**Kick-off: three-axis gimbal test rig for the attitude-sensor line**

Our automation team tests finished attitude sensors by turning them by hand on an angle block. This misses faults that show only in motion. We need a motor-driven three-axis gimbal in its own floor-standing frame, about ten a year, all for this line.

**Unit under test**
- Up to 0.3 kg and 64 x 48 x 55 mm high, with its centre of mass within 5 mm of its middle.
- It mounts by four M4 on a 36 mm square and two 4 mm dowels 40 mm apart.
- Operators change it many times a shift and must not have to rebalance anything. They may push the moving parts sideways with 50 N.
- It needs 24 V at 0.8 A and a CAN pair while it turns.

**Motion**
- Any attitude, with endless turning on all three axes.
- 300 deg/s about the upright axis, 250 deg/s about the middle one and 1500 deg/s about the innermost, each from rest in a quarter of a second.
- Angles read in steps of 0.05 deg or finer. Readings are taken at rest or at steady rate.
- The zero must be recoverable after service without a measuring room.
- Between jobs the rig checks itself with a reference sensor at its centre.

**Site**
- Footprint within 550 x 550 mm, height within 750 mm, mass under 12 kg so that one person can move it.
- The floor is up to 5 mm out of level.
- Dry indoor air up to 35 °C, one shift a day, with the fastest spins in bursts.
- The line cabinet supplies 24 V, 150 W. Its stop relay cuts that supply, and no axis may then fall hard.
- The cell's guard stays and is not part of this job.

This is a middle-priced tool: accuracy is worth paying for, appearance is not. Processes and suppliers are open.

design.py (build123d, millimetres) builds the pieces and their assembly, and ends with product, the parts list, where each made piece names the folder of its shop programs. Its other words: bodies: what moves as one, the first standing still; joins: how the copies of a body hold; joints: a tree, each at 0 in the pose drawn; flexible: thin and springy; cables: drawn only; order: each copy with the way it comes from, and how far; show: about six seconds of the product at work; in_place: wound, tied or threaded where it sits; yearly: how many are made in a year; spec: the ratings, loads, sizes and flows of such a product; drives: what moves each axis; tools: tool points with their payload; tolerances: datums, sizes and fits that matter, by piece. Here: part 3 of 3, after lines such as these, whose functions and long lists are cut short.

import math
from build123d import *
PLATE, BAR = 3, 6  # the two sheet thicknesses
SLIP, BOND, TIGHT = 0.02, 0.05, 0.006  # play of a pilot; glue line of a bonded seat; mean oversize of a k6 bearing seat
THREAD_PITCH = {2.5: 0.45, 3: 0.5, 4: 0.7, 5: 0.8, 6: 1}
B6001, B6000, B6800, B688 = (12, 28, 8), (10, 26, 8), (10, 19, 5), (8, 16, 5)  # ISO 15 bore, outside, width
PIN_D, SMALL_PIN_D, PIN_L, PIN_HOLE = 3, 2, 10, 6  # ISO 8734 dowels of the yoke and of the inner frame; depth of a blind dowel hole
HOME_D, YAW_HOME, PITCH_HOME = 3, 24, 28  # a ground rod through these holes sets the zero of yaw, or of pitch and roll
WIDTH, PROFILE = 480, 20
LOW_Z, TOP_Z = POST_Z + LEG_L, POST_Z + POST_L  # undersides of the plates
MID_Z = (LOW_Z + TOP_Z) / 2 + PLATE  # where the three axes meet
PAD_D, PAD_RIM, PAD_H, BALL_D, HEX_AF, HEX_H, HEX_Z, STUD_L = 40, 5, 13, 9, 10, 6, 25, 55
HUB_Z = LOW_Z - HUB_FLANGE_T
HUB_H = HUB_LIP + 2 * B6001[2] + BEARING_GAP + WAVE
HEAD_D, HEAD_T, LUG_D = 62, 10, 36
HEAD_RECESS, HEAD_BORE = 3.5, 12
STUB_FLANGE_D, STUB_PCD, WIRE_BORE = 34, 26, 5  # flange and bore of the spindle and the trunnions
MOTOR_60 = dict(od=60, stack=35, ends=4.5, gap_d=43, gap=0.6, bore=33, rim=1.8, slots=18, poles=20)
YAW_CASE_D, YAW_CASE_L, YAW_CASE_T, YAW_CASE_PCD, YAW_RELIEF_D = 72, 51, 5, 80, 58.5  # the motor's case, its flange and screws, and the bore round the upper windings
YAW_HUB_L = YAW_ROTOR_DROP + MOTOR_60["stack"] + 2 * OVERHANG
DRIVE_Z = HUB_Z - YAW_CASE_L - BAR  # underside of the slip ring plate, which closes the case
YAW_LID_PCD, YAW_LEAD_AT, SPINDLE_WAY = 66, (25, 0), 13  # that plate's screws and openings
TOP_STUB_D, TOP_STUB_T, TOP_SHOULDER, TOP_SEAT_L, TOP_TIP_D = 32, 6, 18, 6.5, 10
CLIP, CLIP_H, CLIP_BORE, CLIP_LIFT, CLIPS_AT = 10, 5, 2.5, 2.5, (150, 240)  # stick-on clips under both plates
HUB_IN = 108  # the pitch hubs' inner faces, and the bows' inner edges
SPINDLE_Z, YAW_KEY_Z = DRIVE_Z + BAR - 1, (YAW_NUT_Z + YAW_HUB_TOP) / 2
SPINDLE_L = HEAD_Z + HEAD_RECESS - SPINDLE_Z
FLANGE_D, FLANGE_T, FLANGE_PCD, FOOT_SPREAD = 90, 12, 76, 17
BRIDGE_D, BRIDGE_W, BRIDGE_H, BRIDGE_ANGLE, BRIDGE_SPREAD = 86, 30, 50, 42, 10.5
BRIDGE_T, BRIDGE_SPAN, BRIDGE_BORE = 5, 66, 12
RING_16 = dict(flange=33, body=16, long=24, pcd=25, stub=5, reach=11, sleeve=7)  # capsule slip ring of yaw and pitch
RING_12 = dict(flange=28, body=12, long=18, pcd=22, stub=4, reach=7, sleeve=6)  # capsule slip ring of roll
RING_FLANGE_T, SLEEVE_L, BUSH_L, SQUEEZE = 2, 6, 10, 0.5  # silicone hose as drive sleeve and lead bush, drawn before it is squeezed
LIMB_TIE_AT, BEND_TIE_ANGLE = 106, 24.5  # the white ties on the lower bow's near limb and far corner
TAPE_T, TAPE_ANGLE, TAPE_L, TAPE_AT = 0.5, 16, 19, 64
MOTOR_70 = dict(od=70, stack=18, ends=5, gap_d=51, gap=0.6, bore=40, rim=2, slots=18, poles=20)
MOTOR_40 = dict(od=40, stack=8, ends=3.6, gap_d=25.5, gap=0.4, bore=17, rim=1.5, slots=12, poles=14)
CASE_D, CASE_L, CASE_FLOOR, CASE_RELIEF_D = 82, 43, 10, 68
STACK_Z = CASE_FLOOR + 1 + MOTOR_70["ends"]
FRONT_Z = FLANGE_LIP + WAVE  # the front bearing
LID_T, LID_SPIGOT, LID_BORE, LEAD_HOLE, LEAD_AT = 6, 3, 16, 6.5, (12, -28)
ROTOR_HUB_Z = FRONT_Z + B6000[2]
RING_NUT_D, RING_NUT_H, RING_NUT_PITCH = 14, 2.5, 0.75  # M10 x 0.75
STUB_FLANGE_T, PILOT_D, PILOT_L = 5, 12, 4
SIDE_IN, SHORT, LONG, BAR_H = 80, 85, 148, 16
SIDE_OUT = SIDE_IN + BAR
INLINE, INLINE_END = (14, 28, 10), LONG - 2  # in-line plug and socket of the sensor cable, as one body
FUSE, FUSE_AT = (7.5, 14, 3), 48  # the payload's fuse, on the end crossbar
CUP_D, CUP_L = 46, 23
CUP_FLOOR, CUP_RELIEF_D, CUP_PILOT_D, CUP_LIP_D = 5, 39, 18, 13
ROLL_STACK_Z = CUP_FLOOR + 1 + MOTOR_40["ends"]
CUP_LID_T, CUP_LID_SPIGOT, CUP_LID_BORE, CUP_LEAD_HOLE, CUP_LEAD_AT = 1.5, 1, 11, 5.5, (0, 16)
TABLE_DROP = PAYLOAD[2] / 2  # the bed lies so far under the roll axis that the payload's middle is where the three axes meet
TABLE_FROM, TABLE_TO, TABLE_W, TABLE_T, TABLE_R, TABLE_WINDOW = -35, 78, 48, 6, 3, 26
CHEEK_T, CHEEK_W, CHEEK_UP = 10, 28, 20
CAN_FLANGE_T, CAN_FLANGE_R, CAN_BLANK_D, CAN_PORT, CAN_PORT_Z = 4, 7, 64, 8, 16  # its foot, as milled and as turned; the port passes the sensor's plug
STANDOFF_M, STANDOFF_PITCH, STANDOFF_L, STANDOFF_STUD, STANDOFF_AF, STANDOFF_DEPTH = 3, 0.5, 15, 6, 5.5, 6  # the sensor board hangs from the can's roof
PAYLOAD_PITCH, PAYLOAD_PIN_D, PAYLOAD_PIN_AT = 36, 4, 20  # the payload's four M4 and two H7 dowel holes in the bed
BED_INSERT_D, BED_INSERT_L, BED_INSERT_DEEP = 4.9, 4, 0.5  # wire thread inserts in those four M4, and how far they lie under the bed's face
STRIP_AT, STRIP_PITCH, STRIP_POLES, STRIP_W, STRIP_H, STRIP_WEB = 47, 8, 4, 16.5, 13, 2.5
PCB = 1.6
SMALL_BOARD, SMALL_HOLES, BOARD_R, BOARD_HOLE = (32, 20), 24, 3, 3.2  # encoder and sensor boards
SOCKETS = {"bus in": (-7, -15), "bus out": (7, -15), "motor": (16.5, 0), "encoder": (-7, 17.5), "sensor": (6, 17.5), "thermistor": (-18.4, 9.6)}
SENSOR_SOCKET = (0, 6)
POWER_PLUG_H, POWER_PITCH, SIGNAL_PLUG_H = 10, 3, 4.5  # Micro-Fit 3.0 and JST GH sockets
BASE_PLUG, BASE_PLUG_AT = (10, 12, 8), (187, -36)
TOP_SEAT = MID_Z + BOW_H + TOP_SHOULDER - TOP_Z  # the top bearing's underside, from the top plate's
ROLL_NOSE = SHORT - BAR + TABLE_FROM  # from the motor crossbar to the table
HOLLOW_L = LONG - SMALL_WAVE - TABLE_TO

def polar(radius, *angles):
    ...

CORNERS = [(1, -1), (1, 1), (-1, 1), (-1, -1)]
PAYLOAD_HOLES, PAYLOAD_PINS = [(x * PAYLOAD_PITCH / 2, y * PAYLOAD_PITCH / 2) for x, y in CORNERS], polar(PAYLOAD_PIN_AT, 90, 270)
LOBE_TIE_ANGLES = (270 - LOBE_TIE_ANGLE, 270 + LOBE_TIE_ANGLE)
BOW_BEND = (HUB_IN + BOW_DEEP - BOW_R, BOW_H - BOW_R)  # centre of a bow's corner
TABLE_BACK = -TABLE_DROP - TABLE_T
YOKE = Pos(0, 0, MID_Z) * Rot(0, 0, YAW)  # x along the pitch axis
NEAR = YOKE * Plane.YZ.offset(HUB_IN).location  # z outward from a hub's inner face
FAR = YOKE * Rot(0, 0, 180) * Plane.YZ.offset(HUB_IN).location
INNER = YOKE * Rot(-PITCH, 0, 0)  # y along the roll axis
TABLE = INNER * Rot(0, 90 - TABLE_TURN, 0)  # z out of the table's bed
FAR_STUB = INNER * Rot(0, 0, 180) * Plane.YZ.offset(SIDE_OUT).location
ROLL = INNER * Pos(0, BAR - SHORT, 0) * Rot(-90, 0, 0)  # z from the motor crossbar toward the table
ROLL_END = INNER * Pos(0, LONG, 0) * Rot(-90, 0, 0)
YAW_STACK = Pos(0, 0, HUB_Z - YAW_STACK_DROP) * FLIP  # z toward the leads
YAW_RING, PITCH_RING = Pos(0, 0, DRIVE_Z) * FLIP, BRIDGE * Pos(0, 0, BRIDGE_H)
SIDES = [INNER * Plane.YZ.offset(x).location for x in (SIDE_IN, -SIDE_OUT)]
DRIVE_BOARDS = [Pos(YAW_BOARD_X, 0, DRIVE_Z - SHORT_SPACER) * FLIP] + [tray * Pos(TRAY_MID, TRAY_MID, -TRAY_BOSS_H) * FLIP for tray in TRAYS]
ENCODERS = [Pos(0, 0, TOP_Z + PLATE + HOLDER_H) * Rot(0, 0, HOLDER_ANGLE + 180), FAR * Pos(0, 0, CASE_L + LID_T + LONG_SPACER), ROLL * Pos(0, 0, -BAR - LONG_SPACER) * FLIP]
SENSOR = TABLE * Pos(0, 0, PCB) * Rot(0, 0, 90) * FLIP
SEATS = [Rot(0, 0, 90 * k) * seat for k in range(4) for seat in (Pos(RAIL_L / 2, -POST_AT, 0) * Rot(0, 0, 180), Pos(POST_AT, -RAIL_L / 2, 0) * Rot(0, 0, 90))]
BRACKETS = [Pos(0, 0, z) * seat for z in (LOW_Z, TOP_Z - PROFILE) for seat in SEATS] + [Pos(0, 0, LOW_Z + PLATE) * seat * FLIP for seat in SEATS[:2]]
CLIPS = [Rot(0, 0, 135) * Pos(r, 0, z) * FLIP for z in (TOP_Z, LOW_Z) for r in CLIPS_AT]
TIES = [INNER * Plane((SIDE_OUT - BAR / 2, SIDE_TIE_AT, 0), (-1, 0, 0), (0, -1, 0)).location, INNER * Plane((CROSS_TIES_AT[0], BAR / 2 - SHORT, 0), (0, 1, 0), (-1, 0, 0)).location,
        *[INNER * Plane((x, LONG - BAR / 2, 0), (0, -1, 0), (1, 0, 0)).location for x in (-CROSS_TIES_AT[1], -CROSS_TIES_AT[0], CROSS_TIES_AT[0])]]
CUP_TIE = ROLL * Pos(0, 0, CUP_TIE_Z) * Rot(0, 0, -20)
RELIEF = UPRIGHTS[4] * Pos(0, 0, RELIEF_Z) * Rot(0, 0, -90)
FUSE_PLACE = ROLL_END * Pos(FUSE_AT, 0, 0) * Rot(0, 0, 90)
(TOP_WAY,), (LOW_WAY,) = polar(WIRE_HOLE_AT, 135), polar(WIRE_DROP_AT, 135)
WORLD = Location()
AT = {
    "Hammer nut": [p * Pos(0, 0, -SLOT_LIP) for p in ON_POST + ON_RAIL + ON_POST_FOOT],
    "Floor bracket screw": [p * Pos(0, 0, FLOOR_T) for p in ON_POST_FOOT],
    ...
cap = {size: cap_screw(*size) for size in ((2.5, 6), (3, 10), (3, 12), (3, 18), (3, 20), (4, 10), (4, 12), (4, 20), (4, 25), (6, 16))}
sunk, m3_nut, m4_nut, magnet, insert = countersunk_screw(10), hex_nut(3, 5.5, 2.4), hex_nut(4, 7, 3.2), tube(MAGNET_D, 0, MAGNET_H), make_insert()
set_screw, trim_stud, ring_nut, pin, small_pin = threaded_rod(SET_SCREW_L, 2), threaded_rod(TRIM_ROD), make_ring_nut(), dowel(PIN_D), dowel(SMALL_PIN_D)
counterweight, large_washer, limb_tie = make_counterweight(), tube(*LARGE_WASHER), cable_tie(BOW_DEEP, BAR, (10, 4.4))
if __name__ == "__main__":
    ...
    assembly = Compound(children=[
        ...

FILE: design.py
        *[p * cap[4, 10] for p in AT["Can screw, nylon patch"]],  # Can screw, nylon patch
        *[p * cap[2.5, 6] for p in AT["Strip screw, nylon patch"]],  # Strip screw, nylon patch
        *[p * counterweight for p in AT["Counterweight"]],  # Counterweight
        *[p * cap[4, 25] for p in AT["Counterweight screw, thread lock"]],  # Counterweight screw, thread lock
        *[p * cap[4, 25] for p in AT["Balance screw, thread lock"]],  # Balance screw, thread lock
        *[p * trim_stud for p in AT["Trim stud, thread lock"]],  # Trim stud, thread lock
        *[p * m4_nut for p in AT["Trim nut"]],  # Trim nut
    ])


# ================================================================ the product
def point(place, *xyz):
    return [round(v, 3) for v in (place * Pos(*xyz)).position]


def way(place, *xyz):
    return [round(v, 5) for v in ((place * Pos(*xyz)).position - place.position).normalized()]


def named(piece, *numbers):
    return [f"{piece}-{k}" for k in numbers or range(1, len(AT[piece]) + 1)]


def first(*pieces):
    return [f"{piece}-1" for piece in pieces]


def rings(bearing, k):
    return [f"{bearing} bearing {ring} ring-{k}" for ring in ("inner", "outer")]


def put(copies, place=WORLD, direction=(0, 0, 1), travel=60):
    return {"put": copies, "from": way(place, *direction), "travel": travel}


def fit(piece, *numbers, travel=35):
    """Steps for fasteners, one for each way that they come from."""
    steps = {}
    for k in numbers or range(1, len(AT[piece]) + 1):
        steps.setdefault(tuple(way(AT[piece][k - 1], 0, 0, 1)), []).append(f"{piece}-{k}")
    return [{"put": copies, "from": list(direction), "travel": travel} for direction, copies in steps.items()]


def group(name, start, *steps):
    return {"group": name, "steps": [{"put": start}, *steps]}


def made(folder, material, finish):
    return {"folder": folder, "material": material, "finish": finish}


def bought(name, material, finish, grams, *threads):
    return {"bought": name, "material": material, "finish": finish, "grams": grams, **({"threads": list(threads)} if threads else {})}


def thread(male, d, start, end):
    return {"male": male, "d": d, "pitch": THREAD_PITCH[d], "from": list(start), "to": list(end)}


def seat_fit(d, z, size, ra=0.8):
    """The tolerance of a round face about a piece's z."""
    return {"at": [0, d / 2, z], "size": size, "ra": ra}


def pilot_fit(d, z, size):
    return seat_fit(d, z, size, 1.6)


def reamed(d, points, **more):
    return [{"at": [round(v, 3) for v in at], "d": d, "size": "H7", **more} for at in points]


def via(place, *points):
    return [(place * Pos(*p)).position for p in points]


def encoder(k):
    """The side-entry socket of an encoder board, and the straight start of its cable."""
    return via(ENCODERS[k], *[(0, -SMALL_BOARD[1] / 2 - out, PCB + SIGNAL_PLUG_H / 2) for out in (0, 4)])


def socket(place, at, high=SIGNAL_PLUG_H):
    """The mouth of a board's socket, and the straight start of its cable."""
    return via(place, (*at, PCB + high), (*at, PCB + high + 3))


def port(board, name, pin=0):
    """A drive board's socket: its middle, or a pin counted from there."""
    x, y = SOCKETS[name]
    return socket(DRIVE_BOARDS[board], (x, y + pin * POWER_PITCH), SIGNAL_PLUG_H if name in ("encoder", "sensor", "thermistor") else POWER_PLUG_H)


def loom(body, d, colours, points):
    """Leads of one diameter that run side by side through the points; a colour of None keeps a place for another loom's lead."""
    legs = [(b - a).normalized() * (1 / (b - a).length) for a, b in zip(points, points[1:])]
    ways = [(a + b).normalized() for a, b in zip(legs[:1] + legs, legs + legs[-1:])]
    spread = d / 2 / math.sin(math.pi / len(colours)) if len(colours) > 1 else 0
    side, leads = Plane(points[0], z_dir=ways[0]).x_dir, [[] for _ in colours]
    for here, to in zip(points, ways):
        side = (side - to * side.dot(to)).normalized()
        for k, lead in enumerate(leads):
            at = here + side.rotate(Axis((0, 0, 0), to), 360 * k / len(colours)) * spread
            lead.append([body, [round(v, 2) for v in at], [round(v, 4) for v in to]])
    return [{"d": d, "finish": f"{colour} plastic", "through": lead} for colour, lead in zip(colours, leads) if colour]


def relief(x):
    return via(RELIEF, *[(x, PROFILE / 2 + 1.8, z) for z in (3, -2)])


def clipped(*clips):
    return [p for k in clips for p in via(CLIPS[k], (0, 0, CLIP_LIFT))]


def tied(k, across=0, lift=1.1, sense=1):
    """Through a tie on the lower edge of a side plate or crossbar."""
    return via(TIES[k], *[(across, BAR_H / 2 + lift, sense * z) for z in (-2, 2)])


def along_lobe(lift, radius, *angles):
    """On the near side plate's inner face, under the ties round its rim."""
    return via(SIDES[0], *[(x, y, -lift) for x, y in polar(radius, *angles)])


def taped(x, lift):
    """Through the tape on the near side plate's lower edge."""
    return via(INNER, *[(x, y, -BAR_H / 2 - lift) for y in (TAPE_AT, TAPE_AT + 3, TAPE_AT + TAPE_L - 3, TAPE_AT + TAPE_L)])


def fuse_lead(end):
    return via(FUSE_PLACE, *[(0, end * (FUSE[1] / 2 + out), FUSE[2] / 2) for out in (0, 3)])


def along_bow(side, radius, *angles):
    """Points on the cable side of the lower bow's near (1) or far (-1) corner."""
    return via(YOKE, *[(side * (BOW_BEND[0] + x), -BAR / 2 - 2.2, -BOW_BEND[1] - y) for x, y in polar(radius, *angles)])


X, Y, Z, NX, NZ = (1, 0, 0), (0, 1, 0), (0, 0, 1), (-1, 0, 0), (0, 0, -1)
ALU, SHEET, EXTRUDED, STAINLESS, BRASS = "aluminium 6061-T6", "aluminium 5052-H32", "aluminium 6063-T6", "stainless steel 303", "brass C360"
BLACK, GREY = "#1e1e21 anodised aluminium", "#4a4a48 anodised aluminium"
# The torque motors are ordered without Hall sensors, since the encoders commutate them; those of yaw and pitch are stacked and wound to order.
PITCH_MOTOR = "frameless torque motor 70 x 18, bore 40, 1.25 N m, wound for 24 V 3 A, with 10 k thermistor"
ROLL_MOTOR = "frameless torque motor 40 x 8, bore 17, 0.1 N m, 24 V 2.7 A, with 10 k thermistor"
YAW_MOTOR = "frameless torque motor 60 x 35, bore 33, 1.5 N m, wound for 24 V 3.5 A, with 10 k thermistor"
BIG_RING, SMALL_RING = "capsule slip ring 16 mm, 12 ways of 2 A, 300 rpm", "capsule slip ring 12 mm, 12 ways of 2 A, 300 rpm"
FOOT, TAPE = "levelling foot M6 x 55, base 40", "self-adhesive cloth harness tape 19 mm"
BUS = ("red", "black", "white")  # 24 V, ground and the sleeved CAN pair
PHASES, THERMISTOR = ("grey", "black", "white", None), (None, None, None, "black")  # U, V and W; the sleeved pair beside them
PITCH_LEADS = (via(FAR, (*LEAD_AT, STACK_Z + MOTOR_70["stack"] + MOTOR_70["ends"]), (*LEAD_AT, CASE_L + LID_T + 2))
               + via(YOKE, (-167, -12, -31), (-168, -11, -42), (-152, -9, -60), (-130, -7, -92)) + along_bow(-1, 74, 0, 14, 28, 42) + via(YOKE, (-93, -12, -178)))
ROLL_LEADS = (via(ROLL, (*CUP_LEAD_AT, ROLL_STACK_Z + MOTOR_40["stack"] + MOTOR_40["ends"]), (*CUP_LEAD_AT, CUP_L + 3), (1.2, 17, 29.9), (4.2, 19.5, 31.5), (7.2, 22, 29.9))
              + via(CUP_TIE, *[(0, CUP_D / 2 + 1.5, z) for z in (11, 6, 0)]) + via(INNER, (11, -73, -23), (18, -79, -19), (23.5, -80.8, -12.5)) + tied(1, 1.2, 1.5, -1)
              + via(INNER, (68, -80.8, -9.5), (73, -80.8, -9.5), (79.2, -78.2, -9.5)) + tied(0, 1.2, 1.5, -1) + via(INNER, (81, -56, -10.6), (80, -46, -14), (78.5, -32, -19)) + along_lobe(1.5, 33, LOBE_TIE_ANGLES[0], 270, LOBE_TIE_ANGLES[1])
              + via(INNER, (79, 30, -21.5), (83, 44, -15), (84.6, 60, -9.8)) + taped(84.7, 1.5) + via(INNER, (83, 96, -11)))
YAW_LEADS = via(YAW_STACK, (*YAW_LEAD_AT, MOTOR_60["stack"] + MOTOR_60["ends"])) + via(WORLD, (*YAW_LEAD_AT, DRIVE_Z - 6), (28, 0, 100))
RING_END, ROLL_RING_END = (RING_FLANGE_T + ring["long"] for ring in (RING_16, RING_12))
TAIL = via(WORLD, (226, -59, 80), (217, -54, 52), (198, -43, 24), (*BASE_PLUG_AT, BASE_PLUG[2]))
SPARE = via(YAW_RING, (3, 3, RING_END), (3, 3, RING_END + 4)) + via(WORLD, (9, -20, 78), (30, -76, 94), (74, -120, 110), (95, -130, 86), (80, -130, 46))
SPARE_ENDS = {"white": (-27, -151), "pink": (2, -167), "grey": (8, -158), "light blue": (-21, -128)}

# Thread lock is the removable grade. It cracks ABS, ASA and PETG, so screws that clamp plastic on a turning link have a nylon patch instead.
STANDARD = {
    "ISO7380 M4x8": ["Bracket screw"], "ISO7380 M4x10": ["Plate bolt", "Floor bracket screw"], "ISO7380 M4x12": ["Lap screw"], "ISO7380 M4x14": ["Corner bolt", "Lug screw", "Foot screw"],
    "ISO7380 M4x25": ["Flange bolt"], "ISO7380 M3x6": ["Slip ring screw, nylon patch", "Tray board screw", "Sensor screw, nylon patch"], "ISO7380 M3x8": ["Tray screw, nylon patch"], "ISO7380 M3x12": ["Tray bolt, nylon patch"],
    "ISO4762 M6x16": ["Post screw, thread lock", "Leg screw, thread lock"], "ISO4762 M4x10": ["Hub screw, thread lock", "Top screw, thread lock", "Can screw, nylon patch"],
    "ISO4762 M4x12": ["Yaw case screw, thread lock"], "ISO4762 M4x20": ["Bridge screw", "Weight screw"], "ISO4762 M4x25": ["Counterweight screw, thread lock", "Balance screw, thread lock"],
    "ISO4762 M3x10": ["Board screw", "Trunnion screw", "Roll motor screw"], "ISO4762 M3x12": ["Pitch encoder screw", "Pitch cover screw", "Frame screw", "Yaw lid screw"],
    "ISO4762 M3x18": ["Roll encoder screw"], "ISO4762 M3x20": ["Yaw encoder screw", "Cap screw, nylon patch"], "ISO4762 M2.5x6": ["Strip screw, nylon patch"],
    "ISO10642 M3x8": ["Yaw cover screw"], "ISO10642 M3x10": ["Spindle screw"], "ISO4026 M4x10": ["Table set screw, thread lock"],
    "ISO4032 M4": ["Plate nut", "Flange nut", "Trim nut"], "ISO4032 M3": ["Tray nut"], "ISO4035 M12x1": ["Yaw lock nut, thread lock"], "ROD M4x20": ["Trim stud, thread lock"],
    "INSERT M3x5": ["Tray insert"], "MAGNET 6x2.5": ["Magnet"], "BEARING 6001": ["Yaw bearing inner ring", "Yaw bearing outer ring"],
    "BEARING 6000": ["Pitch bearing inner ring", "Pitch bearing outer ring"], "BEARING 6800": ["Rear bearing inner ring", "Rear bearing outer ring"],
    "BEARING 688": ["Roll bearing inner ring", "Roll bearing outer ring"],
}
# The dowel holes are made in a trial build of the bare pieces, before anodising. Until then the outer piece of each joint has only pilots, and the inner piece no hole.
# Each joint is set on its fixture and screwed tight; both pieces are drilled through the pilots and reamed in one pass to the press size; then they are parted, the one
# that slips over the dowels is opened to H7, and both get the number of their set. By joint: the piece with the pilots, the pieces behind it, and what sets them.
TRIAL_BUILD = {
    "foot": ("Bow foot", ["Pitch flange", "Pitch housing"], "the lap faces of a hub's two feet on parallels, its bearing seat on a ground plug 3 mm over them"),
    "lap": ("Yoke bow", ["Bow foot"], "one ground bar through the bearing seats of both pitch hubs, a gauge between their inner faces"),
    "lug": ("Yoke bow", ["Yaw head", "Top stub"], "yaw spindle and top stub in line in V-blocks, square to the bar through the pitch hubs"),
    "bridge": ("Pitch flange", ["Slip ring bridge"], "one stepped ground plug through the flange's bearing seat and the bridge's bore"),
    "frame": ("Side plate", ["Motor crossbar", "End crossbar"], "ground bars in V-blocks, square to each other, through the side plates' pilots and the crossbars' seats; "
              f"a gauge of {SHORT - BAR + LONG} from the motor crossbar's inner face to the end crossbar's outer face, which sets the roll bearings' preload"),
}
# Each dowel, the copy that it is pressed into, and the one that slips over it.
DOWELS = ([(f"Lug pin-{k + 1}", f"Yoke bow-{k // 2 + 1}", ("Top stub-1", "Yaw head-1")[k // 2]) for k in range(4)]
          + [(f"Lap pin-{k + 1}", f"Yoke bow-{k // 2 % 2 + 1}", f"Bow foot-{k // 2 + 1}") for k in range(8)]
          + [(f"Foot pin-{k + 1}", ("Pitch flange-1", "Pitch housing-1")[k // 4], f"Bow foot-{k // 2 + 1}") for k in range(8)]
          + [(pin, "Pitch flange-1", "Slip ring bridge-1") for pin in named("Bridge pin")]
          + [(f"Frame pin-{k + 1}", ("Motor crossbar-1", "End crossbar-1")[k // 2 % 2], f"Side plate-{k // 4 + 1}") for k in range(8)])
# Bearing seats, pilots and locating holes. A shaft that is drawn TIGHT over its size and held to js6 is k6; a pilot's play comes off the shaft.
FITS = {
    "Yaw housing": [seat_fit(B6001[1], HUB_H / 2, "H7"), pilot_fit(YAW_RELIEF_D - SLIP, -1, "h7"), *reamed(HOME_D, [(0, YAW_HOME, HUB_H - 2)])],
    "Yaw motor case": [pilot_fit(YAW_RELIEF_D, -2, "H7"), pilot_fit(MOTOR_60["od"] + BOND, -YAW_CASE_L / 2, "H7")],
    "Yaw rotor hub": [pilot_fit(MOTOR_60["bore"] - BOND, YAW_HUB_L / 2, "h7")],
    "Yaw spindle": [seat_fit(B6001[0], HUB_Z + HUB_H / 2 - SPINDLE_Z, "h6"), pilot_fit(STUB_FLANGE_D - SLIP, SPINDLE_L - 2, "h7")],
    "Yaw head": [pilot_fit(STUB_FLANGE_D, HEAD_RECESS / 2, "H7"), *reamed(HOME_D, [(0, YAW_HOME, HEAD_T / 2)])],
    "Top housing": [seat_fit(B6001[1], TOP_SEAT + 4, "H7")],
    "Top stub": [seat_fit(B6001[0], TOP_SHOULDER + 3, "h6")],
    "Pitch flange": [seat_fit(B6000[1], FLANGE_T / 2, "H7"), *reamed(HOME_D, [(-PITCH_HOME, 0, FLANGE_T / 2)])],
    "Slip ring bridge": [pilot_fit(BRIDGE_BORE, BRIDGE_H - BRIDGE_T / 2, "H7")],
    "Pitch housing": [seat_fit(B6000[1], FRONT_Z + 4, "H7"), pilot_fit(MOTOR_70["od"] + BOND, STACK_Z + 10, "H7")],
    "Pitch cover": [seat_fit(B6800[1], 0, "H7"), pilot_fit(MOTOR_70["od"] + BOND - SLIP, -1, "h7")],
    "Pitch shaft": [seat_fit(B6000[0], HUB_IN - SIDE_OUT + FRONT_Z + 4, "h6"), pilot_fit(PILOT_D - SLIP, -2, "h7")],
    "Rotor hub": [pilot_fit(MOTOR_70["bore"] - BOND, STACK_Z - ROTOR_HUB_Z + 10, "h7")],
    "Trunnion": [seat_fit(B6000[0] + TIGHT, HUB_IN - SIDE_OUT + 5, "js6"), pilot_fit(PILOT_D - SLIP, -2, "h7")],
    "Side plate": [pilot_fit(PILOT_D, BAR / 2, "H7"), *reamed(HOME_D, [(-PITCH_HOME, 0, BAR / 2)])],
    "Motor crossbar": [pilot_fit(CUP_PILOT_D, BAR / 2, "H7")],
    "End crossbar": [seat_fit(B688[1], BAR / 2, "H7")],
    "Roll housing": [seat_fit(B688[1], CUP_FLOOR / 2, "H7"), pilot_fit(CUP_PILOT_D - SLIP, -2, "h7"), pilot_fit(MOTOR_40["od"] + BOND, ROLL_STACK_Z + 4, "H7")],
    "Roll shaft": [seat_fit(B688[0] + TIGHT, 2, "js6"), pilot_fit(MOTOR_40["bore"] - BOND, ROLL_STACK_Z + 4, "h7"), pilot_fit(B688[0] - SLIP, ROLL_NOSE + 4, "h7")],
    "Hollow shaft": [seat_fit(B688[0] + TIGHT, HOLLOW_L - 2, "js6"), pilot_fit(B688[0] - SLIP, -4, "h7")],
    "Table": [*reamed(B688[0], [(0, y, 0) for y in (TABLE_FROM + 2, TABLE_TO - 2)], position=0.05),
              *reamed(PAYLOAD_PIN_D, [(x, y, TABLE_BACK + 2) for x, y in PAYLOAD_PINS], position=0.02), *reamed(HOME_D, [(CHEEK_W / 2 - 2, -PITCH_HOME, 0)])],
}

product = {
    "name": "Three-axis gimbal robot, a motion test rig",
    "yearly": 10,
    "pieces": {
        "Post": made("post", EXTRUDED, "anodised aluminium"),
        "Centre leg": made("centre_leg", EXTRUDED, "anodised aluminium"),
        "Top rail": made("top_rail", EXTRUDED, "anodised aluminium"),
        "Floor bracket": made("floor_bracket", EXTRUDED, "aluminium"),
        "Lower plate": made("lower_plate", SHEET, "aluminium"),
        "Top plate": made("top_plate", SHEET, "aluminium"),
        "Yaw housing": made("yaw_housing", ALU, "aluminium"),
        "Yaw cover": made("yaw_cover", SHEET, BLACK),
        "Bearing spacer": made("bearing_spacer", ALU, "aluminium"),
        "Yaw spindle": made("yaw_spindle", STAINLESS, "stainless steel"),
        "Yaw head": made("yaw_head", ALU, "aluminium"),
        "Slip ring plate": made("slip_ring_plate", ALU, BLACK),
        "Yaw motor case": made("yaw_motor_case", ALU, BLACK),
        "Yaw rotor hub": made("yaw_rotor_hub", ALU, "aluminium"),
        "Top housing": made("top_housing", ALU, "aluminium"),
        "Top stub": made("top_stub", STAINLESS, "stainless steel"),
        "Encoder holder": made("encoder_holder", "PETG", "white plastic"),
        "Yoke bow": made("yoke_bow", ALU, "aluminium"),
        "Bow foot": made("bow_foot", ALU, GREY),
        "Pitch flange": made("pitch_flange", ALU, GREY),
        "Slip ring bridge": made("slip_ring_bridge", ALU, GREY),
        "Trunnion": made("trunnion", STAINLESS, "stainless steel"),
        "Pitch housing": made("pitch_housing", ALU, BLACK),
        "Pitch cover": made("pitch_cover", ALU, BLACK),
        "Encoder cap": made("encoder_cap", "ASA", "black plastic"),
        "Pitch shaft": made("pitch_shaft", STAINLESS, "stainless steel"),
        "Rotor hub": made("rotor_hub", ALU, "aluminium"),
        "Side plate": made("side_plate", ALU, "aluminium"),
        "Motor crossbar": made("motor_crossbar", ALU, "aluminium"),
        "End crossbar": made("end_crossbar", ALU, "aluminium"),
        "Corner tray": made("corner_tray", "ASA", "white plastic"),  # carries a warm drive board
        "Corner gusset": made("corner_gusset", "PETG", "white plastic"),
        "Roll housing": made("roll_housing", ALU, "#7d879c anodised aluminium"),
        "Roll lid": made("roll_lid", ALU, BLACK),
        "Roll shaft": made("roll_shaft", STAINLESS, "stainless steel"),
        "Hollow shaft": made("hollow_shaft", "stainless steel 304", "stainless steel"),
        "Table": made("table", ALU, "aluminium"),
        "Sensor can": made("sensor_can", BRASS, "brass"),
        "Trim weight": made("trim_weight", BRASS, "brass"),
        "Balance weight": made("balance_weight", STAINLESS, "stainless steel"),
        "Counterweight": made("counterweight", BRASS, "brass"),
        "Drive board": made("drive_board", "FR4", "white"),
        "Encoder board": made("encoder_board", "FR4", "red"),
        "Sensor board": made("sensor_board", "FR4", "green"),
        "Foot stud, thread lock": bought(FOOT, "zinc steel", "zinc steel", 19, thread(True, 6, (0, 0, HEX_Z), (0, 0, HEX_Z + STUD_L))),
        "Foot pad": bought(FOOT, "PA6", "black plastic", 10),
        "Pale foot pad": bought(FOOT, "PA6", "light grey plastic", 10),
        "Corner bracket": bought("corner bracket 22 x 22 for profile 20, die-cast", "aluminium A380", "black paint", 8),
        "Hammer nut": bought("hammer nut for profile 20, slot 6, M4, steel", "mild steel", "zinc steel", 1.2, thread(False, 4, (0, 0, 1.3), (0, 0, -3.1))),
        "Sensor standoff, thread lock": bought("male-female hexagon standoff M3 x 15 + 6, 5.5 across flats, brass", "brass", "brass", 3.34,
                                               thread(True, STANDOFF_M, (0, 0, -1.5 * STANDOFF_PITCH), (0, 0, -STANDOFF_STUD)),
                                               thread(False, STANDOFF_M, (0, 0, STANDOFF_L), (0, 0, STANDOFF_L - STANDOFF_DEPTH))),
        "Bed insert": bought("wire thread insert M4, 4 long, free-running, stainless steel", "stainless steel 304", "stainless steel", 0.1, thread(False, 4, (0, 0, BED_INSERT_L), (0, 0, 0))),
        "Board spacer": bought("aluminium round spacer M3 x 5, plain, outside 6", "aluminium", "aluminium", 0.3),
        "Encoder spacer": bought("aluminium round spacer M3 x 6, plain, outside 6", "aluminium", "aluminium", 0.3),
        "Yaw key": bought("parallel key DIN6885 A 4 x 4 x 16, steel C45", "steel C45", "bright steel", 1.9),
        "Top circlip": bought("bore circlip DIN 472 28 x 1.2, groove 29.4 x 1.3", "spring steel", "blackened spring steel", 1.8),
        "Top washer": bought("large or penny washer ISO7093 M4, 12 x 1, zinc steel", "mild steel", "zinc steel", 0.77),
        **{piece: bought(f"hardened dowel pin {d} m6 x {PIN_L}, steel, ISO 8734", "hardened steel, 60 HRC", "ground steel", grams)
           for piece, d, grams in (("Lug pin", PIN_D, 0.55), ("Lap pin", PIN_D, 0.55), ("Foot pin", PIN_D, 0.55), ("Bridge pin", PIN_D, 0.55), ("Frame pin", SMALL_PIN_D, 0.24))},
        "Yaw wave washer": {**bought("wave spring washer for bearing 6001, 27.6 x 23 x 0.3, 40 N", "spring steel", "bright steel", 0.4), "flexible": True},
        "Pitch wave washer": {**bought("wave spring washer for bearing 6000, 25.6 x 21.4 x 0.3, 40 N", "spring steel", "bright steel", 0.4), "flexible": True},
        "Roll wave washer": {**bought("wave spring washer for bearing 625, 15.6 x 12.8 x 0.2, 20 N", "spring steel", "bright steel", 0.1), "flexible": True},
        "Slip ring flange": bought(BIG_RING, "ABS", "black plastic", 2),
        "Slip ring capsule": bought(BIG_RING, "ABS, gold-plated brushes", "light grey plastic", 9),
        "Slip ring rotor": bought(BIG_RING, "ABS, gold-plated rings", "black plastic", 3),
        "Roll slip ring flange": bought(SMALL_RING, "ABS", "black plastic", 1.3),
        "Roll slip ring capsule": bought(SMALL_RING, "ABS, gold-plated brushes", "black plastic", 3.5),
        "Roll slip ring rotor": bought(SMALL_RING, "ABS, gold-plated rings", "black plastic", 1.5),
        "Drive sleeve": bought("silicone hose 4.5 x 7, 6 long", "silicone", "white rubber", 0.2),
        "Lead bush": bought("silicone hose 5 x 7, 10 long", "silicone", "white rubber", 0.2),
        "Roll drive sleeve": bought("silicone hose 3.5 x 6, 6 long", "silicone", "white rubber", 0.1),
        "Roll lead bush": bought("silicone hose 4 x 6, 6 long", "silicone", "white rubber", 0.1),
        "Port bush": bought("silicone hose 6.5 x 8.5, 6 long", "silicone", "white rubber", 0.2),
        "Grommet": {**bought("rubber grommet for a 12 mm hole, 12 x 8, 3 mm panel", "rubber", "black rubber", 1), "flexible": True},
        **{piece: {**bought("cable tie 2.5 x 100, nylon, 80 N", "pa66", "natural white nylon", 0.3), "flexible": True} for piece in ("Cable tie", "Side tie", "Lobe tie", "Limb tie")},
        "Cup tie": {**bought("cable tie 2.5 x 200, nylon, 80 N", "pa66", "black nylon", 0.5), "flexible": True},
        "Relief tie": {**bought("cable tie 2.5 x 160, nylon, 80 N", "pa66", "black nylon", 0.4), "flexible": True},
        "Cable clip": bought("self-adhesive cable clip, base 10 x 10, for a 2.5 mm cable", "PA6", "black plastic", 0.2),
        "Payload fuse": bought("resettable fuse, holds 1.1 A, trips at 2.2 A, 30 V, in a heat-shrink sleeve", "polymer", "black plastic", 0.5),
        "Yaw stator": bought(YAW_MOTOR, "laminated silicon steel", "steel", 238),
        "Yaw windings": bought(YAW_MOTOR, "copper, potted", "copper", 75),
        "Yaw rotor": bought(YAW_MOTOR, "steel ring with neodymium magnets", "nickel", 149),
        "Pitch stator": bought(PITCH_MOTOR, "laminated silicon steel", "steel", 161),
        "Pitch windings": bought(PITCH_MOTOR, "copper, potted", "copper", 110),
        "Pitch rotor": bought(PITCH_MOTOR, "steel ring with neodymium magnets", "nickel", 113),
        "Roll stator": bought(ROLL_MOTOR, "laminated silicon steel", "steel", 29.5),
        "Roll windings": bought(ROLL_MOTOR, "copper, potted", "copper", 30),
        "Roll rotor": bought(ROLL_MOTOR, "steel ring with neodymium magnets", "nickel", 22.4),
        "Parallel key": bought("parallel key DIN6885 A 3 x 3 x 16, steel C45", "steel C45", "bright steel", 1.1),
        **{piece: bought("slotted round nut M10x0.75, 14 wide, 2.5 thick", "brass", "nickel", 1.7, {"male": False, "d": B6800[0], "pitch": RING_NUT_PITCH, "from": [0, 0, 0], "to": [0, 0, RING_NUT_H]})
           for piece in ("Pitch lock nut, thread lock", "Top lock nut, thread lock")},
        "Terminal strip": bought("terminal strip, 4 poles, 2.5 mm2, 450 V, 24 A", "PA6", "white plastic", 8.8),
        "In-line plug": bought("in-line plug and socket, keyed, 4 poles, 3 A", "PA6", "black plastic", 2.5),
        "Base plug": bought("Micro-Fit 3.0 plug, keyed, 4 poles, 8 A", "PA6", "white plastic", 1.5),
        "Bow tape": bought(TAPE, "fabric", "black fabric", 0.5),
        "Bar tape": bought(TAPE, "fabric", "black fabric", 0.5),
        "Plug tape": bought(TAPE, "fabric", "black fabric", 0.7),
        **{piece: {"bought": name} for name, pieces in STANDARD.items() for piece in pieces},
    },
    "bodies": {
        "frame": [],
        "yoke": first("Yaw spindle", "Yaw head", "Yaw lock nut, thread lock", "Bearing spacer", "Yaw rotor hub", "Yaw rotor", "Yaw key", "Slip ring rotor", "Drive sleeve", "Top stub", "Magnet",
                      "Top lock nut, thread lock", "Pitch flange", "Slip ring bridge", "Pitch housing", "Pitch cover", "Lead bush", "Encoder cap", "Pitch stator", "Pitch windings", "Rear bearing outer ring", "Corner tray")
        + named("Yaw bearing inner ring", 1, 2, 3) + named("Yoke bow", 1, 2) + named("Bow foot", 1, 2, 3, 4) + named("Bow tape", 1, 2, 3) + named("Limb tie", 1, 2)
        + named("Pitch bearing outer ring", 1, 2) + named("Pitch wave washer", 1, 2) + named("Slip ring flange", 2) + named("Slip ring capsule", 2) + named("Slip ring screw, nylon patch", 4, 5, 6)
        + named("Drive board", 2) + named("Encoder board", 2) + named("Encoder spacer", 1, 2) + named("Trim weight", 1, 2) + named("Tray insert", 1, 2, 3, 4) + named("Tray board screw", 1, 2, 3, 4)
        + [c for piece in ("Spindle screw", "Lug screw", "Lap screw", "Flange bolt", "Flange nut", "Foot screw", "Bridge screw", "Weight screw", "Pitch cover screw", "Cap screw, nylon patch",
                           "Pitch encoder screw", "Tray bolt, nylon patch", "Tray nut", "Lug pin", "Lap pin", "Foot pin", "Bridge pin") for c in named(piece)],
        "inner frame": first("Trunnion", "Pitch shaft", "Rotor hub", "Pitch rotor", "Parallel key", "Pitch lock nut, thread lock", "Rear bearing inner ring", "Motor crossbar", "End crossbar", "Roll housing",
                             "Roll lid", "Roll lead bush", "Roll stator", "Roll windings", "Roll wave washer", "Roll slip ring flange", "Roll slip ring capsule", "In-line plug", "Plug tape", "Bar tape",
                             "Payload fuse", "Corner gusset", "Cup tie", "Side tie", "Balance weight", "Balance screw, thread lock") + named("Cable tie", 1, 2, 3, 4) + named("Lobe tie", 1, 2)
        + named("Side plate", 1, 2) + named("Pitch bearing inner ring", 1, 2) + named("Roll bearing outer ring", 1, 2) + named("Corner tray", 2) + named("Magnet", 2)
        + named("Slip ring rotor", 2) + named("Drive sleeve", 2) + named("Slip ring screw, nylon patch", 7, 8, 9) + named("Drive board", 3) + named("Encoder board", 3) + named("Encoder spacer", 3, 4)
        + named("Tray insert", 5, 6, 7, 8) + named("Tray board screw", 5, 6, 7, 8)
        + [c for piece in ("Trunnion screw", "Frame screw", "Frame pin", "Tray screw, nylon patch", "Roll motor screw", "Roll encoder screw", "Trim stud, thread lock", "Trim nut") for c in named(piece)],
        "table": first("Table", "Roll shaft", "Hollow shaft", "Roll rotor", "Roll slip ring rotor", "Roll drive sleeve", "Sensor can", "Port bush", "Sensor board", "Terminal strip")
        + named("Roll bearing inner ring", 1, 2) + named("Magnet", 3)
        + [c for piece in ("Table set screw, thread lock", "Sensor standoff, thread lock", "Sensor screw, nylon patch", "Can screw, nylon patch", "Strip screw, nylon patch",
                           "Counterweight", "Counterweight screw, thread lock", "Bed insert") for c in named(piece)],
    },
    # Round seats are bonded with retaining compound: low strength on what comes off for service (roll lid, roll shaft in the table), high on the rest.
    "joins": [
        *[[pin, holder, "press"] for pin, holder, _ in DOWELS],
        ["Hollow shaft-1", "Table-1", "glue"], ["Roll shaft-1", "Table-1", "glue"],
        ["Yaw stator-1", "Yaw motor case-1", "glue"], ["Yaw rotor-1", "Yaw rotor hub-1", "glue"], ["Lead bush-2", "Slip ring plate-1", "press"],
        ["Pitch stator-1", "Pitch housing-1", "glue"], ["Pitch rotor-1", "Rotor hub-1", "glue"],
        ["Roll stator-1", "Roll housing-1", "glue"], ["Roll rotor-1", "Roll shaft-1", "glue"], ["Roll lid-1", "Roll housing-1", "glue"],
        ["Magnet-1", "Top stub-1", "glue"], ["Magnet-2", "Pitch shaft-1", "glue"], ["Magnet-3", "Roll shaft-1", "glue"],
        ["Pitch bearing inner ring-2", "Trunnion-1", "press"],
        ["Roll bearing inner ring-1", "Roll shaft-1", "press"], ["Roll bearing inner ring-2", "Hollow shaft-1", "press"],
        ["Drive sleeve-1", "Yaw spindle-1", "press"], ["Drive sleeve-1", "Slip ring rotor-1", "press"],
        ["Drive sleeve-2", "Trunnion-1", "press"], ["Drive sleeve-2", "Slip ring rotor-2", "press"],
        ["Roll drive sleeve-1", "Hollow shaft-1", "press"], ["Roll drive sleeve-1", "Roll slip ring rotor-1", "press"],
        ["Top circlip-1", "Top housing-1", "snap"], ["Lead bush-1", "Pitch cover-1", "press"], ["Roll lead bush-1", "Roll lid-1", "press"], ["Port bush-1", "Sensor can-1", "press"],
        ["Grommet-1", "Top plate-1", "snap"], ["Grommet-2", "Lower plate-1", "snap"],
        *[[f"Tray insert-{k + 1}", f"Corner tray-{k // 4 + 1}", "press"] for k in range(8)],  # melted in
        *[[insert, "Table-1", "press"] for insert in named("Bed insert")],  # wound into their own thread, where they spring tight
        *[[tie, bar, "tie"] for tie, bar in zip(named("Cable tie", 1, 2, 3, 4), first("Motor crossbar") + 3 * ["End crossbar-1"])],
        *[[tie, "Side plate-1", "tie"] for tie in first("Side tie") + named("Lobe tie", 1, 2)], ["Cup tie-1", "Roll housing-1", "tie"], ["Relief tie-1", "Centre leg-1", "tie"],
        *[[clip, plate, "glue"] for clip, plate in zip(named("Cable clip", 1, 2, 3, 4), 2 * ["Top plate-1"] + 2 * ["Lower plate-1"])], ["Payload fuse-1", "End crossbar-1", "glue"],
        *[[tape, "Yoke bow-2", "glue"] for tape in named("Bow tape", 1, 2, 3)], *[[tie, "Yoke bow-2", "tie"] for tie in named("Limb tie", 1, 2)],
        ["Bar tape-1", "Side plate-1", "glue"], ["Plug tape-1", "Side plate-2", "glue"], ["Plug tape-1", "In-line plug-1", "glue"],
    ],
    # All axes turn without end. The rig is open, and runs behind a guard that is no part of it.
    "joints": [
        {"name": "yaw", "type": "hinge", "on": "frame", "moves": "yoke", "at": [0, 0, HUB_Z + HUB_H / 2], "axis": list(Z)},
        {"name": "pitch", "type": "hinge", "on": "yoke", "moves": "inner frame", "at": [0, 0, MID_Z], "axis": way(YOKE, *X)},
        {"name": "roll", "type": "hinge", "on": "inner frame", "moves": "table", "at": [0, 0, MID_Z], "axis": way(INNER, *Y)},
    ],
    "drives": [
        {"joint": "yaw", "by": ["Yaw stator-1", "Yaw rotor-1"], "rated": 1.5, "peak": 3, "speed": 378},
        {"joint": "pitch", "by": ["Pitch stator-1", "Pitch rotor-1"], "rated": 1.25, "peak": 2.5, "speed": 300},
        {"joint": "roll", "by": ["Roll stator-1", "Roll rotor-1"], "rated": 0.1, "peak": 0.28, "speed": 1800},
    ],
    "tools": [{"on": "Table-1", "at": point(TABLE, 0, 0, 0), "payload_kg": 0.3}],  # the middle of a PAYLOAD that stands on the bed in place of the sensor can
    # Rails: 24 V, 6.3 A from the 150 W supply in the outside cabinet, behind its fuse and the stop button's relay, which cuts all three drives.
    # It comes in at the base plug with ground and the CAN pair, and runs from board to board: three ways of 2 A a pole in each of the three slip rings.
    # Each drive board makes its own 3.3 V, 0.6 A for its controller, encoder and sensor.
    # Yaw motor, 7 A peak: drive board 1, under the slip ring plate. Yaw encoder: board 1, down the far post.
    # Pitch motor, 6 A peak, and pitch encoder: drive board 2, on the lower bow, up the far limb.
    # Roll motor, 7.5 A peak, and roll encoder: drive board 3, under the long end's corner tray, tied along the near side plate with the bus from the trunnion.
    # Inertial sensor: board 3, through the roll slip ring and the in-line plug. Table and payload sweep a radius of 43; every loom is tied 10 mm or more clear of that.
    # Each torque motor's thermistor reaches its drive board beside the phases; the board folds the current back from 70 C in the winding, and cuts it at 85 C.
    # Payload: 24 V, 0.9 A and CAN at the table's terminal strip, behind a fuse that trips at 2.2 A; the roll slip ring bears 6 A a pole, and every CAN pin 58 V. There are no brakes or fans.
    # Slip rings and motors come with bare leads: these are threaded through shafts and bushes as the unit goes in, and then get their plugs.
    # The rated loads draw about 4 A in all; the controller shares out the peaks within 6 A.
    "cables": [
        *loom("frame", 1.8, ("red", "black"), port(0, "bus in", 0.5) + via(WORLD, (57, 6, 82), (63, -20, 90), (69, -38, 110), (70, -48, 113)) + relief(-2)
              + via(WORLD, (80, -56, 86), (112, -56, 83), (165, -55, 92), (208, -60, 94)) + TAIL),
        *loom("frame", 1.2, ("green", "grey"), port(0, "bus in", -0.5) + via(WORLD, (58, 9, 80), (66, -20, 90), (71, -39, 113), (70.5, -52, 116)) + relief(2)
              + via(WORLD, (80, -60, 88), (112, -58, 92), (180, -52, 112), (216, -57, 103)) + TAIL),
        *loom("frame", 7, ["black"], TAIL),
        *loom("frame", 1.6, BUS, port(0, "bus out") + via(WORLD, (64, 19, 87), (38, 14, 76), (9, 4, 79)) + via(YAW_RING, (-1, -1, RING_END + 3), (-1, -1, RING_END))),
        *[lead for colour, (x, y) in SPARE_ENDS.items() for lead in loom("frame", 1, [colour], SPARE + via(WORLD, (40, (y - 260) / 3, 9), (x, y, 1)))],
        *loom("frame", 1.6, PHASES, YAW_LEADS + via(WORLD, (40, 0, 90), (60, 0, 86.5), (74, 0, 90)) + port(0, "motor")[::-1]),
        *loom("frame", 1.6, THERMISTOR, YAW_LEADS + via(WORLD, (34, -3.5, 94.5), (41.5, -8, 96.5)) + port(0, "thermistor")[::-1]),
        *loom("frame", CLIP_BORE, ["black"], encoder(0) + via(WORLD, (-28, 28, 679), (-38, 38, 676), (*TOP_WAY, TOP_Z + 1), (-45, 45, 655), (-58, 58, 653), (-80, 80, 658)) + clipped(0, 1)
              + via(WORLD, (-196, 196, 657), (-214, 214, 636), (-215, 215, 600), (-214, 214, 260), (*LOW_WAY, LOW_Z + 1), (-203, 203, 171), (-186, 186, 178)) + clipped(3, 2)
              + via(WORLD, (-88, 78, 177), (-76, 35, 158), (-46, -20, 120), (-8, -34, 100), (30, -28, 91), (50, -20, 94)) + port(0, "encoder")[::-1]),
        *loom("yoke", 1.6, BUS, via(YAW_RING, (0, 0, -RING_16["reach"])) + via(YOKE, (0, 0, -240), (0, 0, -217), (0, 0, -212), (0, -2.5, -203.5), (-1, -9.5, -200.8), (-16, -25, -201), (-45, -40, -205), (-63, -36, -206))
              + port(1, "bus in")[::-1]),
        *loom("yoke", 1.6, BUS, port(1, "bus out") + via(YOKE, (-45, -34, -203), (-20, -36, -196), (30, -22, -194)) + along_bow(1, 72, 62, 40, 18, 0)
              + via(YOKE, (119, -5.2, -LIMB_TIE_AT), (125, -6, -95), (145, -1, -78), (175, 2, -55), (202, 2, -32), (210, 1, -13), (206, 0, -3)) + via(PITCH_RING, (0, 0, RING_END + 3), (0, 0, RING_END))),
        *loom("yoke", 1.6, PHASES, PITCH_LEADS + via(YOKE, (-76, -28, -186), (-52, -34, -190)) + port(1, "motor")[::-1]),
        *loom("yoke", 1.6, THERMISTOR, PITCH_LEADS + via(YOKE, (-87, -23, -180)) + port(1, "thermistor")[::-1]),
        *loom("yoke", 2, ["grey"], port(1, "encoder") + via(YOKE, (-71, -27, -175), (-78, -26.5, -175), (-86, -19.5, -175), (-91, -9, -174)) + along_bow(-1, 70, 42, 28, 14, 0)
              + via(YOKE, (-128, -9, -90), (-152, -5, -60), (-165, -1, -40), (-167, 0, -26)) + encoder(1)[::-1]),
        *loom("inner frame", 1.6, BUS, via(PITCH_RING, (0, 0, -RING_16["reach"])) + via(INNER, (120, 0, 0), (86, 0, 0), (81, 0, 0), (75.3, 0, -2.3), (73, 0.5, -8), (73.8, 2.5, -17.5), (76.6, 8.5, -24.5))
              + along_lobe(1.8, 29.6, LOBE_TIE_ANGLES[1]) + via(INNER, (78.2, 29, -17.5), (78.3, 42, -14.4), (80.3, 55, -11.6), (81.2, 61, -10)) + taped(81.3, 1.8)
              + via(INNER, (78.5, 90, -14), (73, 97, -19.5), (66, 102.5, -17.5)) + port(2, "bus in")[::-1]),
        *loom("inner frame", 1.2, PHASES, ROLL_LEADS + via(INNER, (74, 112, -17), (56, 119, -21), (44, 119, -18)) + port(2, "motor")[::-1]),
        *loom("inner frame", 1.2, THERMISTOR, ROLL_LEADS + via(INNER, (80.5, 113, -12.5), (77, 125, -11.5)) + port(2, "thermistor")[::-1]),
        *loom("inner frame", 2, ["black"], encoder(2) + via(INNER, (3.5, -93, -21.5), (12, -88.5, -23), (20, -85.5, -16.5)) + tied(1, -1.4, sense=-1) + via(INNER, (68, -83.4, -9.1), (73, -83.4, -9.1), (81, -80, -9.1))
              + tied(0, -1.4, sense=-1) + via(INNER, (83.6, -57, -11), (81.6, -47, -16), (76.6, -32, -20.5)) + along_lobe(3.9, 32.2, LOBE_TIE_ANGLES[0], 270, LOBE_TIE_ANGLES[1])
              + via(INNER, (76.5, 30, -21), (80.5, 44, -16.5)) + taped(83.3, 4) + via(INNER, (82, 100, -14.5), (76, 122, -17), (67.5, 133.5, -14.5)) + port(2, "encoder")[::-1]),
        *loom("inner frame", 1.2, BUS[:1], port(2, "bus out", 0.5) + via(INNER, (52, 110, -16), (57, 130, -15), (62, 145, -12.5), (65, 150.5, -6.5), (63, 150, -1.3)) + fuse_lead(-1)[::-1]),
        *loom("inner frame", 1.2, BUS[:1], fuse_lead(1) + via(INNER, (28, 152, 1), (16, 168, 4), (9, 176, 3.5), (3.5, 175.5, 2.4)) + via(ROLL_END, (2, -2, ROLL_RING_END + 3), (2, -2, ROLL_RING_END))),
        *loom("inner frame", 1.2, BUS[1:], port(2, "bus out") + via(INNER, (49.5, 108, -16.5), (48, 126, -15.5), (42, 142, -12.5)) + tied(4, -1.2, 1.3, -1)
              + via(INNER, (22, 151, -8), (15, 168, -3), (9, 176, -1.3), (3.5, 175.5, -1)) + via(ROLL_END, (2, 1, ROLL_RING_END + 3), (2, 1, ROLL_RING_END))),
        *loom("inner frame", 1.4, ["red"], via(ROLL_END, (-2, 0, ROLL_RING_END), (-2, 0, ROLL_RING_END + 3))
              + via(INNER, (-4, 175.2, 0.7), (-9, 177, 2), (-19, 170, 4), (-30, 155, 4), (-48, 151, 3), (-66, 151.5, 7), (-77, 154, 11.5), (-81.5, 152.3, 12.7), (-83, INLINE_END + 2, 13), (-83, INLINE_END, 13))),
        *loom("inner frame", 2, ["black"], via(INNER, (-83, INLINE_END - INLINE[1], 13), (-82, 110, 13), (-76.5, 104, 8), (-73.5, 108, -1), (-73, 128, -8.5), (-70, 141, -9.2)) + tied(2) + tied(3)
              + via(INNER, (-16, 145, -13.5), (0, 144.5, -17.5), (16, 144, -13.5)) + tied(4, 1.4) + via(INNER, (39, 141.5, -12), (47.5, 138, -12.5)) + port(2, "sensor")[::-1]),
        *[lead for colour, pole, x, z in (("red", -1.5, -1.1, 0.2), ("black", -0.5, -0.5, -0.8), ("white", 0.5, 0.5, -0.8), ("grey", 1.5, 1.1, 0.2))
          for lead in loom("table", 1, [colour], via(TABLE, (x, LONG - RING_12["reach"], z), (x, 72, z), (x, 68, z), (1.5 * pole, 64.3, -3), (4.5 * pole, 63, -12), (7.5 * pole, 61.5, -21),
                                                     *[(STRIP_PITCH * pole, STRIP_AT + y, 3.4 - TABLE_DROP) for y in (9.5, 6)]))],
        *loom("table", 1.4, ["red"], via(TABLE, *[(0, y, 0.9) for y in (LONG - RING_12["reach"], 70, 66)], (0, 44, -5), (0, 24, CAN_PORT_Z - TABLE_DROP), (1.5, 11, -12.5), (5, 2.5, -12))
              + socket(SENSOR, SENSOR_SOCKET)[::-1]),
    ],
    # Yoke and inner frame come here from TRIAL_BUILD, in numbered sets with their dowel holes reamed.
    "order": [
        group("spindle", first("Yaw head"), put(first("Yaw spindle"), direction=NZ), *fit("Spindle screw"), put(first("Drive sleeve"), direction=NZ)),
        group("yaw stator", first("Yaw motor case"), put(first("Yaw stator", "Yaw windings"), direction=NZ)),
        group("yaw rotor", first("Yaw rotor hub"), put(first("Yaw rotor"), direction=NZ)),
        group("yaw lid", first("Slip ring plate"), put(named("Lead bush", 2), direction=NZ), put(first("Slip ring flange", "Slip ring capsule", "Slip ring rotor"), direction=NZ),
              *fit("Slip ring screw, nylon patch", 1, 2, 3), *fit("Board spacer"), put(first("Drive board"), direction=NZ), *fit("Board screw")),
        group("deck", first("Lower plate"), put(first("Yaw housing"), direction=NZ), *fit("Hub screw, thread lock"),
              put(rings("Yaw", 1)), put(first("Bearing spacer")), put(rings("Yaw", 2)), put(first("Yaw wave washer")), put(first("Yaw cover")), *fit("Yaw cover screw"),
              put(["@spindle"], travel=110), {"put": first("Yaw key"), "path": [[4 * v for v in way(YOKE, *X)], [0, 0, -60]]},
              put(["@yaw stator"], direction=NZ), *fit("Yaw case screw, thread lock", travel=70), put(["@yaw rotor"], direction=NZ, travel=70), put(first("Yaw lock nut, thread lock"), direction=NZ),
              put(["@yaw lid"], direction=NZ), *fit("Yaw lid screw"), put(named("Grommet", 2)), put(named("Cable clip", 3, 4), direction=NZ),
              put(named("Centre leg", 1, 2, 3, 4), direction=NZ), *fit("Leg screw, thread lock"), {"put": first("Relief tie"), "in_place": "tied"},
              *[put([f"Foot stud, thread lock-{k}", pad], direction=NZ) for k, pad in ((5, "Foot pad-5"), (6, "Foot pad-6"), (7, "Pale foot pad-1"), (8, "Foot pad-7"))]),
        group("table", first("Table"), *fit("Bed insert"), *fit("Counterweight"), *fit("Counterweight screw, thread lock"), put(first("Terminal strip"), TABLE), *fit("Strip screw, nylon patch"),
              put(first("Hollow shaft"), ROLL), put(rings("Roll", 2), ROLL), put(first("Roll drive sleeve"), ROLL)),
        group("can", first("Sensor can"), *fit("Sensor standoff, thread lock", travel=60), put(first("Sensor board"), SENSOR), *fit("Sensor screw, nylon patch"), put(first("Port bush"), ROLL)),
        group("roll rotor", first("Roll shaft"), put(first("Roll rotor"), ROLL), *fit("Magnet", 3)),
        group("roll motor", first("Roll housing"), put(first("Roll stator", "Roll windings"), ROLL), put(rings("Roll", 1), ROLL), put(["@roll rotor"], ROLL),
              put(first("Roll lid"), ROLL), put(first("Roll lead bush"), ROLL)),
        group("near side", first("Side plate"), put(first("Trunnion"), NEAR), *fit("Trunnion screw", 1, 2, 3, 4), put(rings("Pitch", 2), NEAR, travel=70), put(named("Drive sleeve", 2), NEAR)),
        group("pitch rotor", first("Rotor hub"), put(first("Pitch rotor"), FAR)),
        group("far side", first("Pitch housing"), put(first("Pitch stator", "Pitch windings"), FAR), put(first("Pitch wave washer"), FAR), put(rings("Pitch", 1), FAR),
              put(first("Pitch shaft"), FAR, NZ), {"put": first("Parallel key"), "path": [[4 * v for v in way(FAR_STUB, *X)], [50 * v for v in way(FAR, *Z)]]},
              put(["@pitch rotor"], FAR), put(rings("Rear", 1), FAR), put(first("Pitch lock nut, thread lock"), FAR), put(first("Pitch cover"), FAR), *fit("Pitch cover screw"), put(first("Lead bush"), FAR),
              *fit("Magnet", 2), *fit("Encoder spacer", 1, 2), put(named("Encoder board", 2), FAR), *fit("Pitch encoder screw"), put(first("Encoder cap"), FAR), *fit("Cap screw, nylon patch"),
              put(named("Bow foot", 3, 4), FAR, NZ), *fit("Foot pin", 5, 6, 7, 8), *fit("Foot screw"), put(named("Side plate", 2), FAR, NZ), *fit("Trunnion screw", 5, 6, 7, 8)),
        group("near hub", first("Pitch flange"), *fit("Bridge pin"), put(first("Slip ring bridge"), NEAR), *fit("Bridge screw"), put(named("Bow foot", 1, 2), NEAR, NZ), *fit("Foot pin", 1, 2, 3, 4),
              *fit("Flange bolt"), *fit("Flange nut"), *fit("Weight screw"), *fit("Trim weight"), put(named("Pitch wave washer", 2), NEAR, NZ)),
        group("roll board", named("Corner tray", 2), *fit("Tray insert", 5, 6, 7, 8), put(named("Drive board", 3), DRIVE_BOARDS[2]), *fit("Tray board screw", 5, 6, 7, 8)),
        group("lower bow", named("Yoke bow", 2), put(first("Corner tray"), DRIVE_BOARDS[1]), *fit("Tray insert", 1, 2, 3, 4), *fit("Tray bolt, nylon patch"), *fit("Tray nut"),
              put(named("Drive board", 2), DRIVE_BOARDS[1]), *fit("Tray board screw", 1, 2, 3, 4)),
        group("top bearing", first("Top housing"), put(rings("Yaw", 3), direction=NZ), put(first("Top circlip"), direction=NZ), put(first("Top stub"), direction=NZ),
              put(first("Top lock nut, thread lock")), *fit("Magnet", 1)),
        group("upper bow", first("Yoke bow"), put(["@top bearing"]), *fit("Lug pin", 1, 2), *fit("Lug screw", 1, 2)),

        group("gimbal", first("Motor crossbar"), put(["@roll motor"], ROLL), *fit("Roll motor screw"), *fit("Encoder spacer", 3, 4), put(named("Encoder board", 3), ROLL, NZ),
              *fit("Roll encoder screw"), *fit("Trim stud, thread lock"), *fit("Trim nut"), put(first("Balance weight"), ROLL), *fit("Balance screw, thread lock"),
              put(["@table"], ROLL), *fit("Table set screw, thread lock"), put(first("End crossbar"), ROLL), put(first("Roll wave washer"), ROLL),
              put(first("Roll slip ring flange", "Roll slip ring capsule", "Roll slip ring rotor"), ROLL), *fit("Slip ring screw, nylon patch", 7, 8, 9),
              put(first("Payload fuse"), ROLL), put(["@can"], TABLE, travel=70), *fit("Can screw, nylon patch", travel=70),  # the sensor is plugged in just before the can is seated
              put(["@near side"], NEAR), put(["@far side"], FAR), *fit("Frame pin"), *fit("Frame screw"),
              put(["@roll board"], INNER), put(first("Corner gusset"), INNER), *fit("Tray screw, nylon patch"), put(first("In-line plug"), INNER),
              {"put": first("Plug tape", "Bar tape"), "in_place": "wound"}, {"put": named("Cable tie", 1, 2, 3, 4) + named("Lobe tie", 1, 2) + first("Side tie", "Cup tie"), "in_place": "tied"},
              put(["@near hub"], NEAR, travel=90),
              put(named("Slip ring flange", 2) + named("Slip ring capsule", 2) + named("Slip ring rotor", 2), NEAR), *fit("Slip ring screw, nylon patch", 4, 5, 6),
              put(["@upper bow"], travel=150), put(["@lower bow"], direction=NZ, travel=150), *fit("Lap pin"), *fit("Lap screw"),
              {"put": named("Bow tape", 1, 2, 3), "in_place": "wound"}, {"put": named("Limb tie", 1, 2), "in_place": "tied"}),
        *[group(f"post {k}", named("Post", k), put([f"Foot stud, thread lock-{k}", f"Foot pad-{k}"], direction=NZ),
                put(named("Hammer nut", 2 * k - 1, 2 * k), direction=NZ, travel=130), put(named("Hammer nut", 2 * k + 7, 2 * k + 8) + (named("Hammer nut", 17, 18) if k == 1 else []), travel=480),
                *[put(named("Corner bracket", n), BRACKETS[n - 1], X) for n in (2 * k - 1, 2 * k)], *fit("Bracket screw", 2 * k - 1, 2 * k),
                put(named("Hammer nut", 2 * k + 25, 2 * k + 26), direction=NZ, travel=35), put(named("Floor bracket", k), SEATS[2 * k - 2], X), *fit("Floor bracket screw", 2 * k - 1, 2 * k)) for k in range(1, 5)],
        *[group(f"rail {k + 1}", named("Top rail", k + 1), *[put(named("Hammer nut", 19 + n), SEATS[n], NX) for n in (2 * k, (2 * k - 1) % 8)]) for k in range(4)],
        group("roof", first("Top plate"), put(first("Grommet")), put(named("Cable clip", 1, 2), direction=NZ)),
        {"put": ["@deck"]},
        *[put([f"@post {k + 1}"], direction=(*CORNERS[k], 0)) for k in range(4)],
        put(named("Corner bracket", 17, 18)), *fit("Bracket screw", 17, 18), *fit("Corner bolt"), *fit("Plate bolt"), *[step for k in range(1, 9) for step in fit("Plate nut", k)],
        put(["@gimbal"], travel=480), *fit("Lug pin", 3, 4), *fit("Lug screw", 3, 4),
        put(named("Corner bracket", *range(9, 17))), *fit("Bracket screw", *range(9, 17)),
        *[put([f"@rail {k}"]) for k in range(1, 5)], *[step for k in range(19, 27) for step in fit("Bracket screw", k)],
        put(["@roof"]), *fit("Post screw, thread lock"), *fit("Top washer"), *fit("Top screw, thread lock"),  # tightened last, where the stub has centred the housing
        put(named("Encoder holder", 1, 2)), put(first("Encoder board")), *fit("Yaw encoder screw"), put(first("Base plug")),
    ],
    "show": [
        {"move": {"yaw": 70, "pitch": 40}, "seconds": 1.2},
        {"move": {"roll": 360}, "seconds": 1},
        {"move": {"pitch": 220, "roll": 540}, "seconds": 1.4},
        {"move": {"yaw": 360, "pitch": 360, "roll": 1080}, "seconds": 2.6},
    ],
    "tolerances": {**{piece: {"features": features} for piece, features in FITS.items()},
                   "together": [list(pair) for pair in sorted({tuple(copy.rsplit("-", 1)[0] for copy in pieces) for _, *pieces in DOWELS})]},
    "spec": {"size": [WIDTH + PAD_D - PROFILE, WIDTH + PAD_D - PROFILE, None], "grams": 9900, "volts": 24, "watts": 150},
}
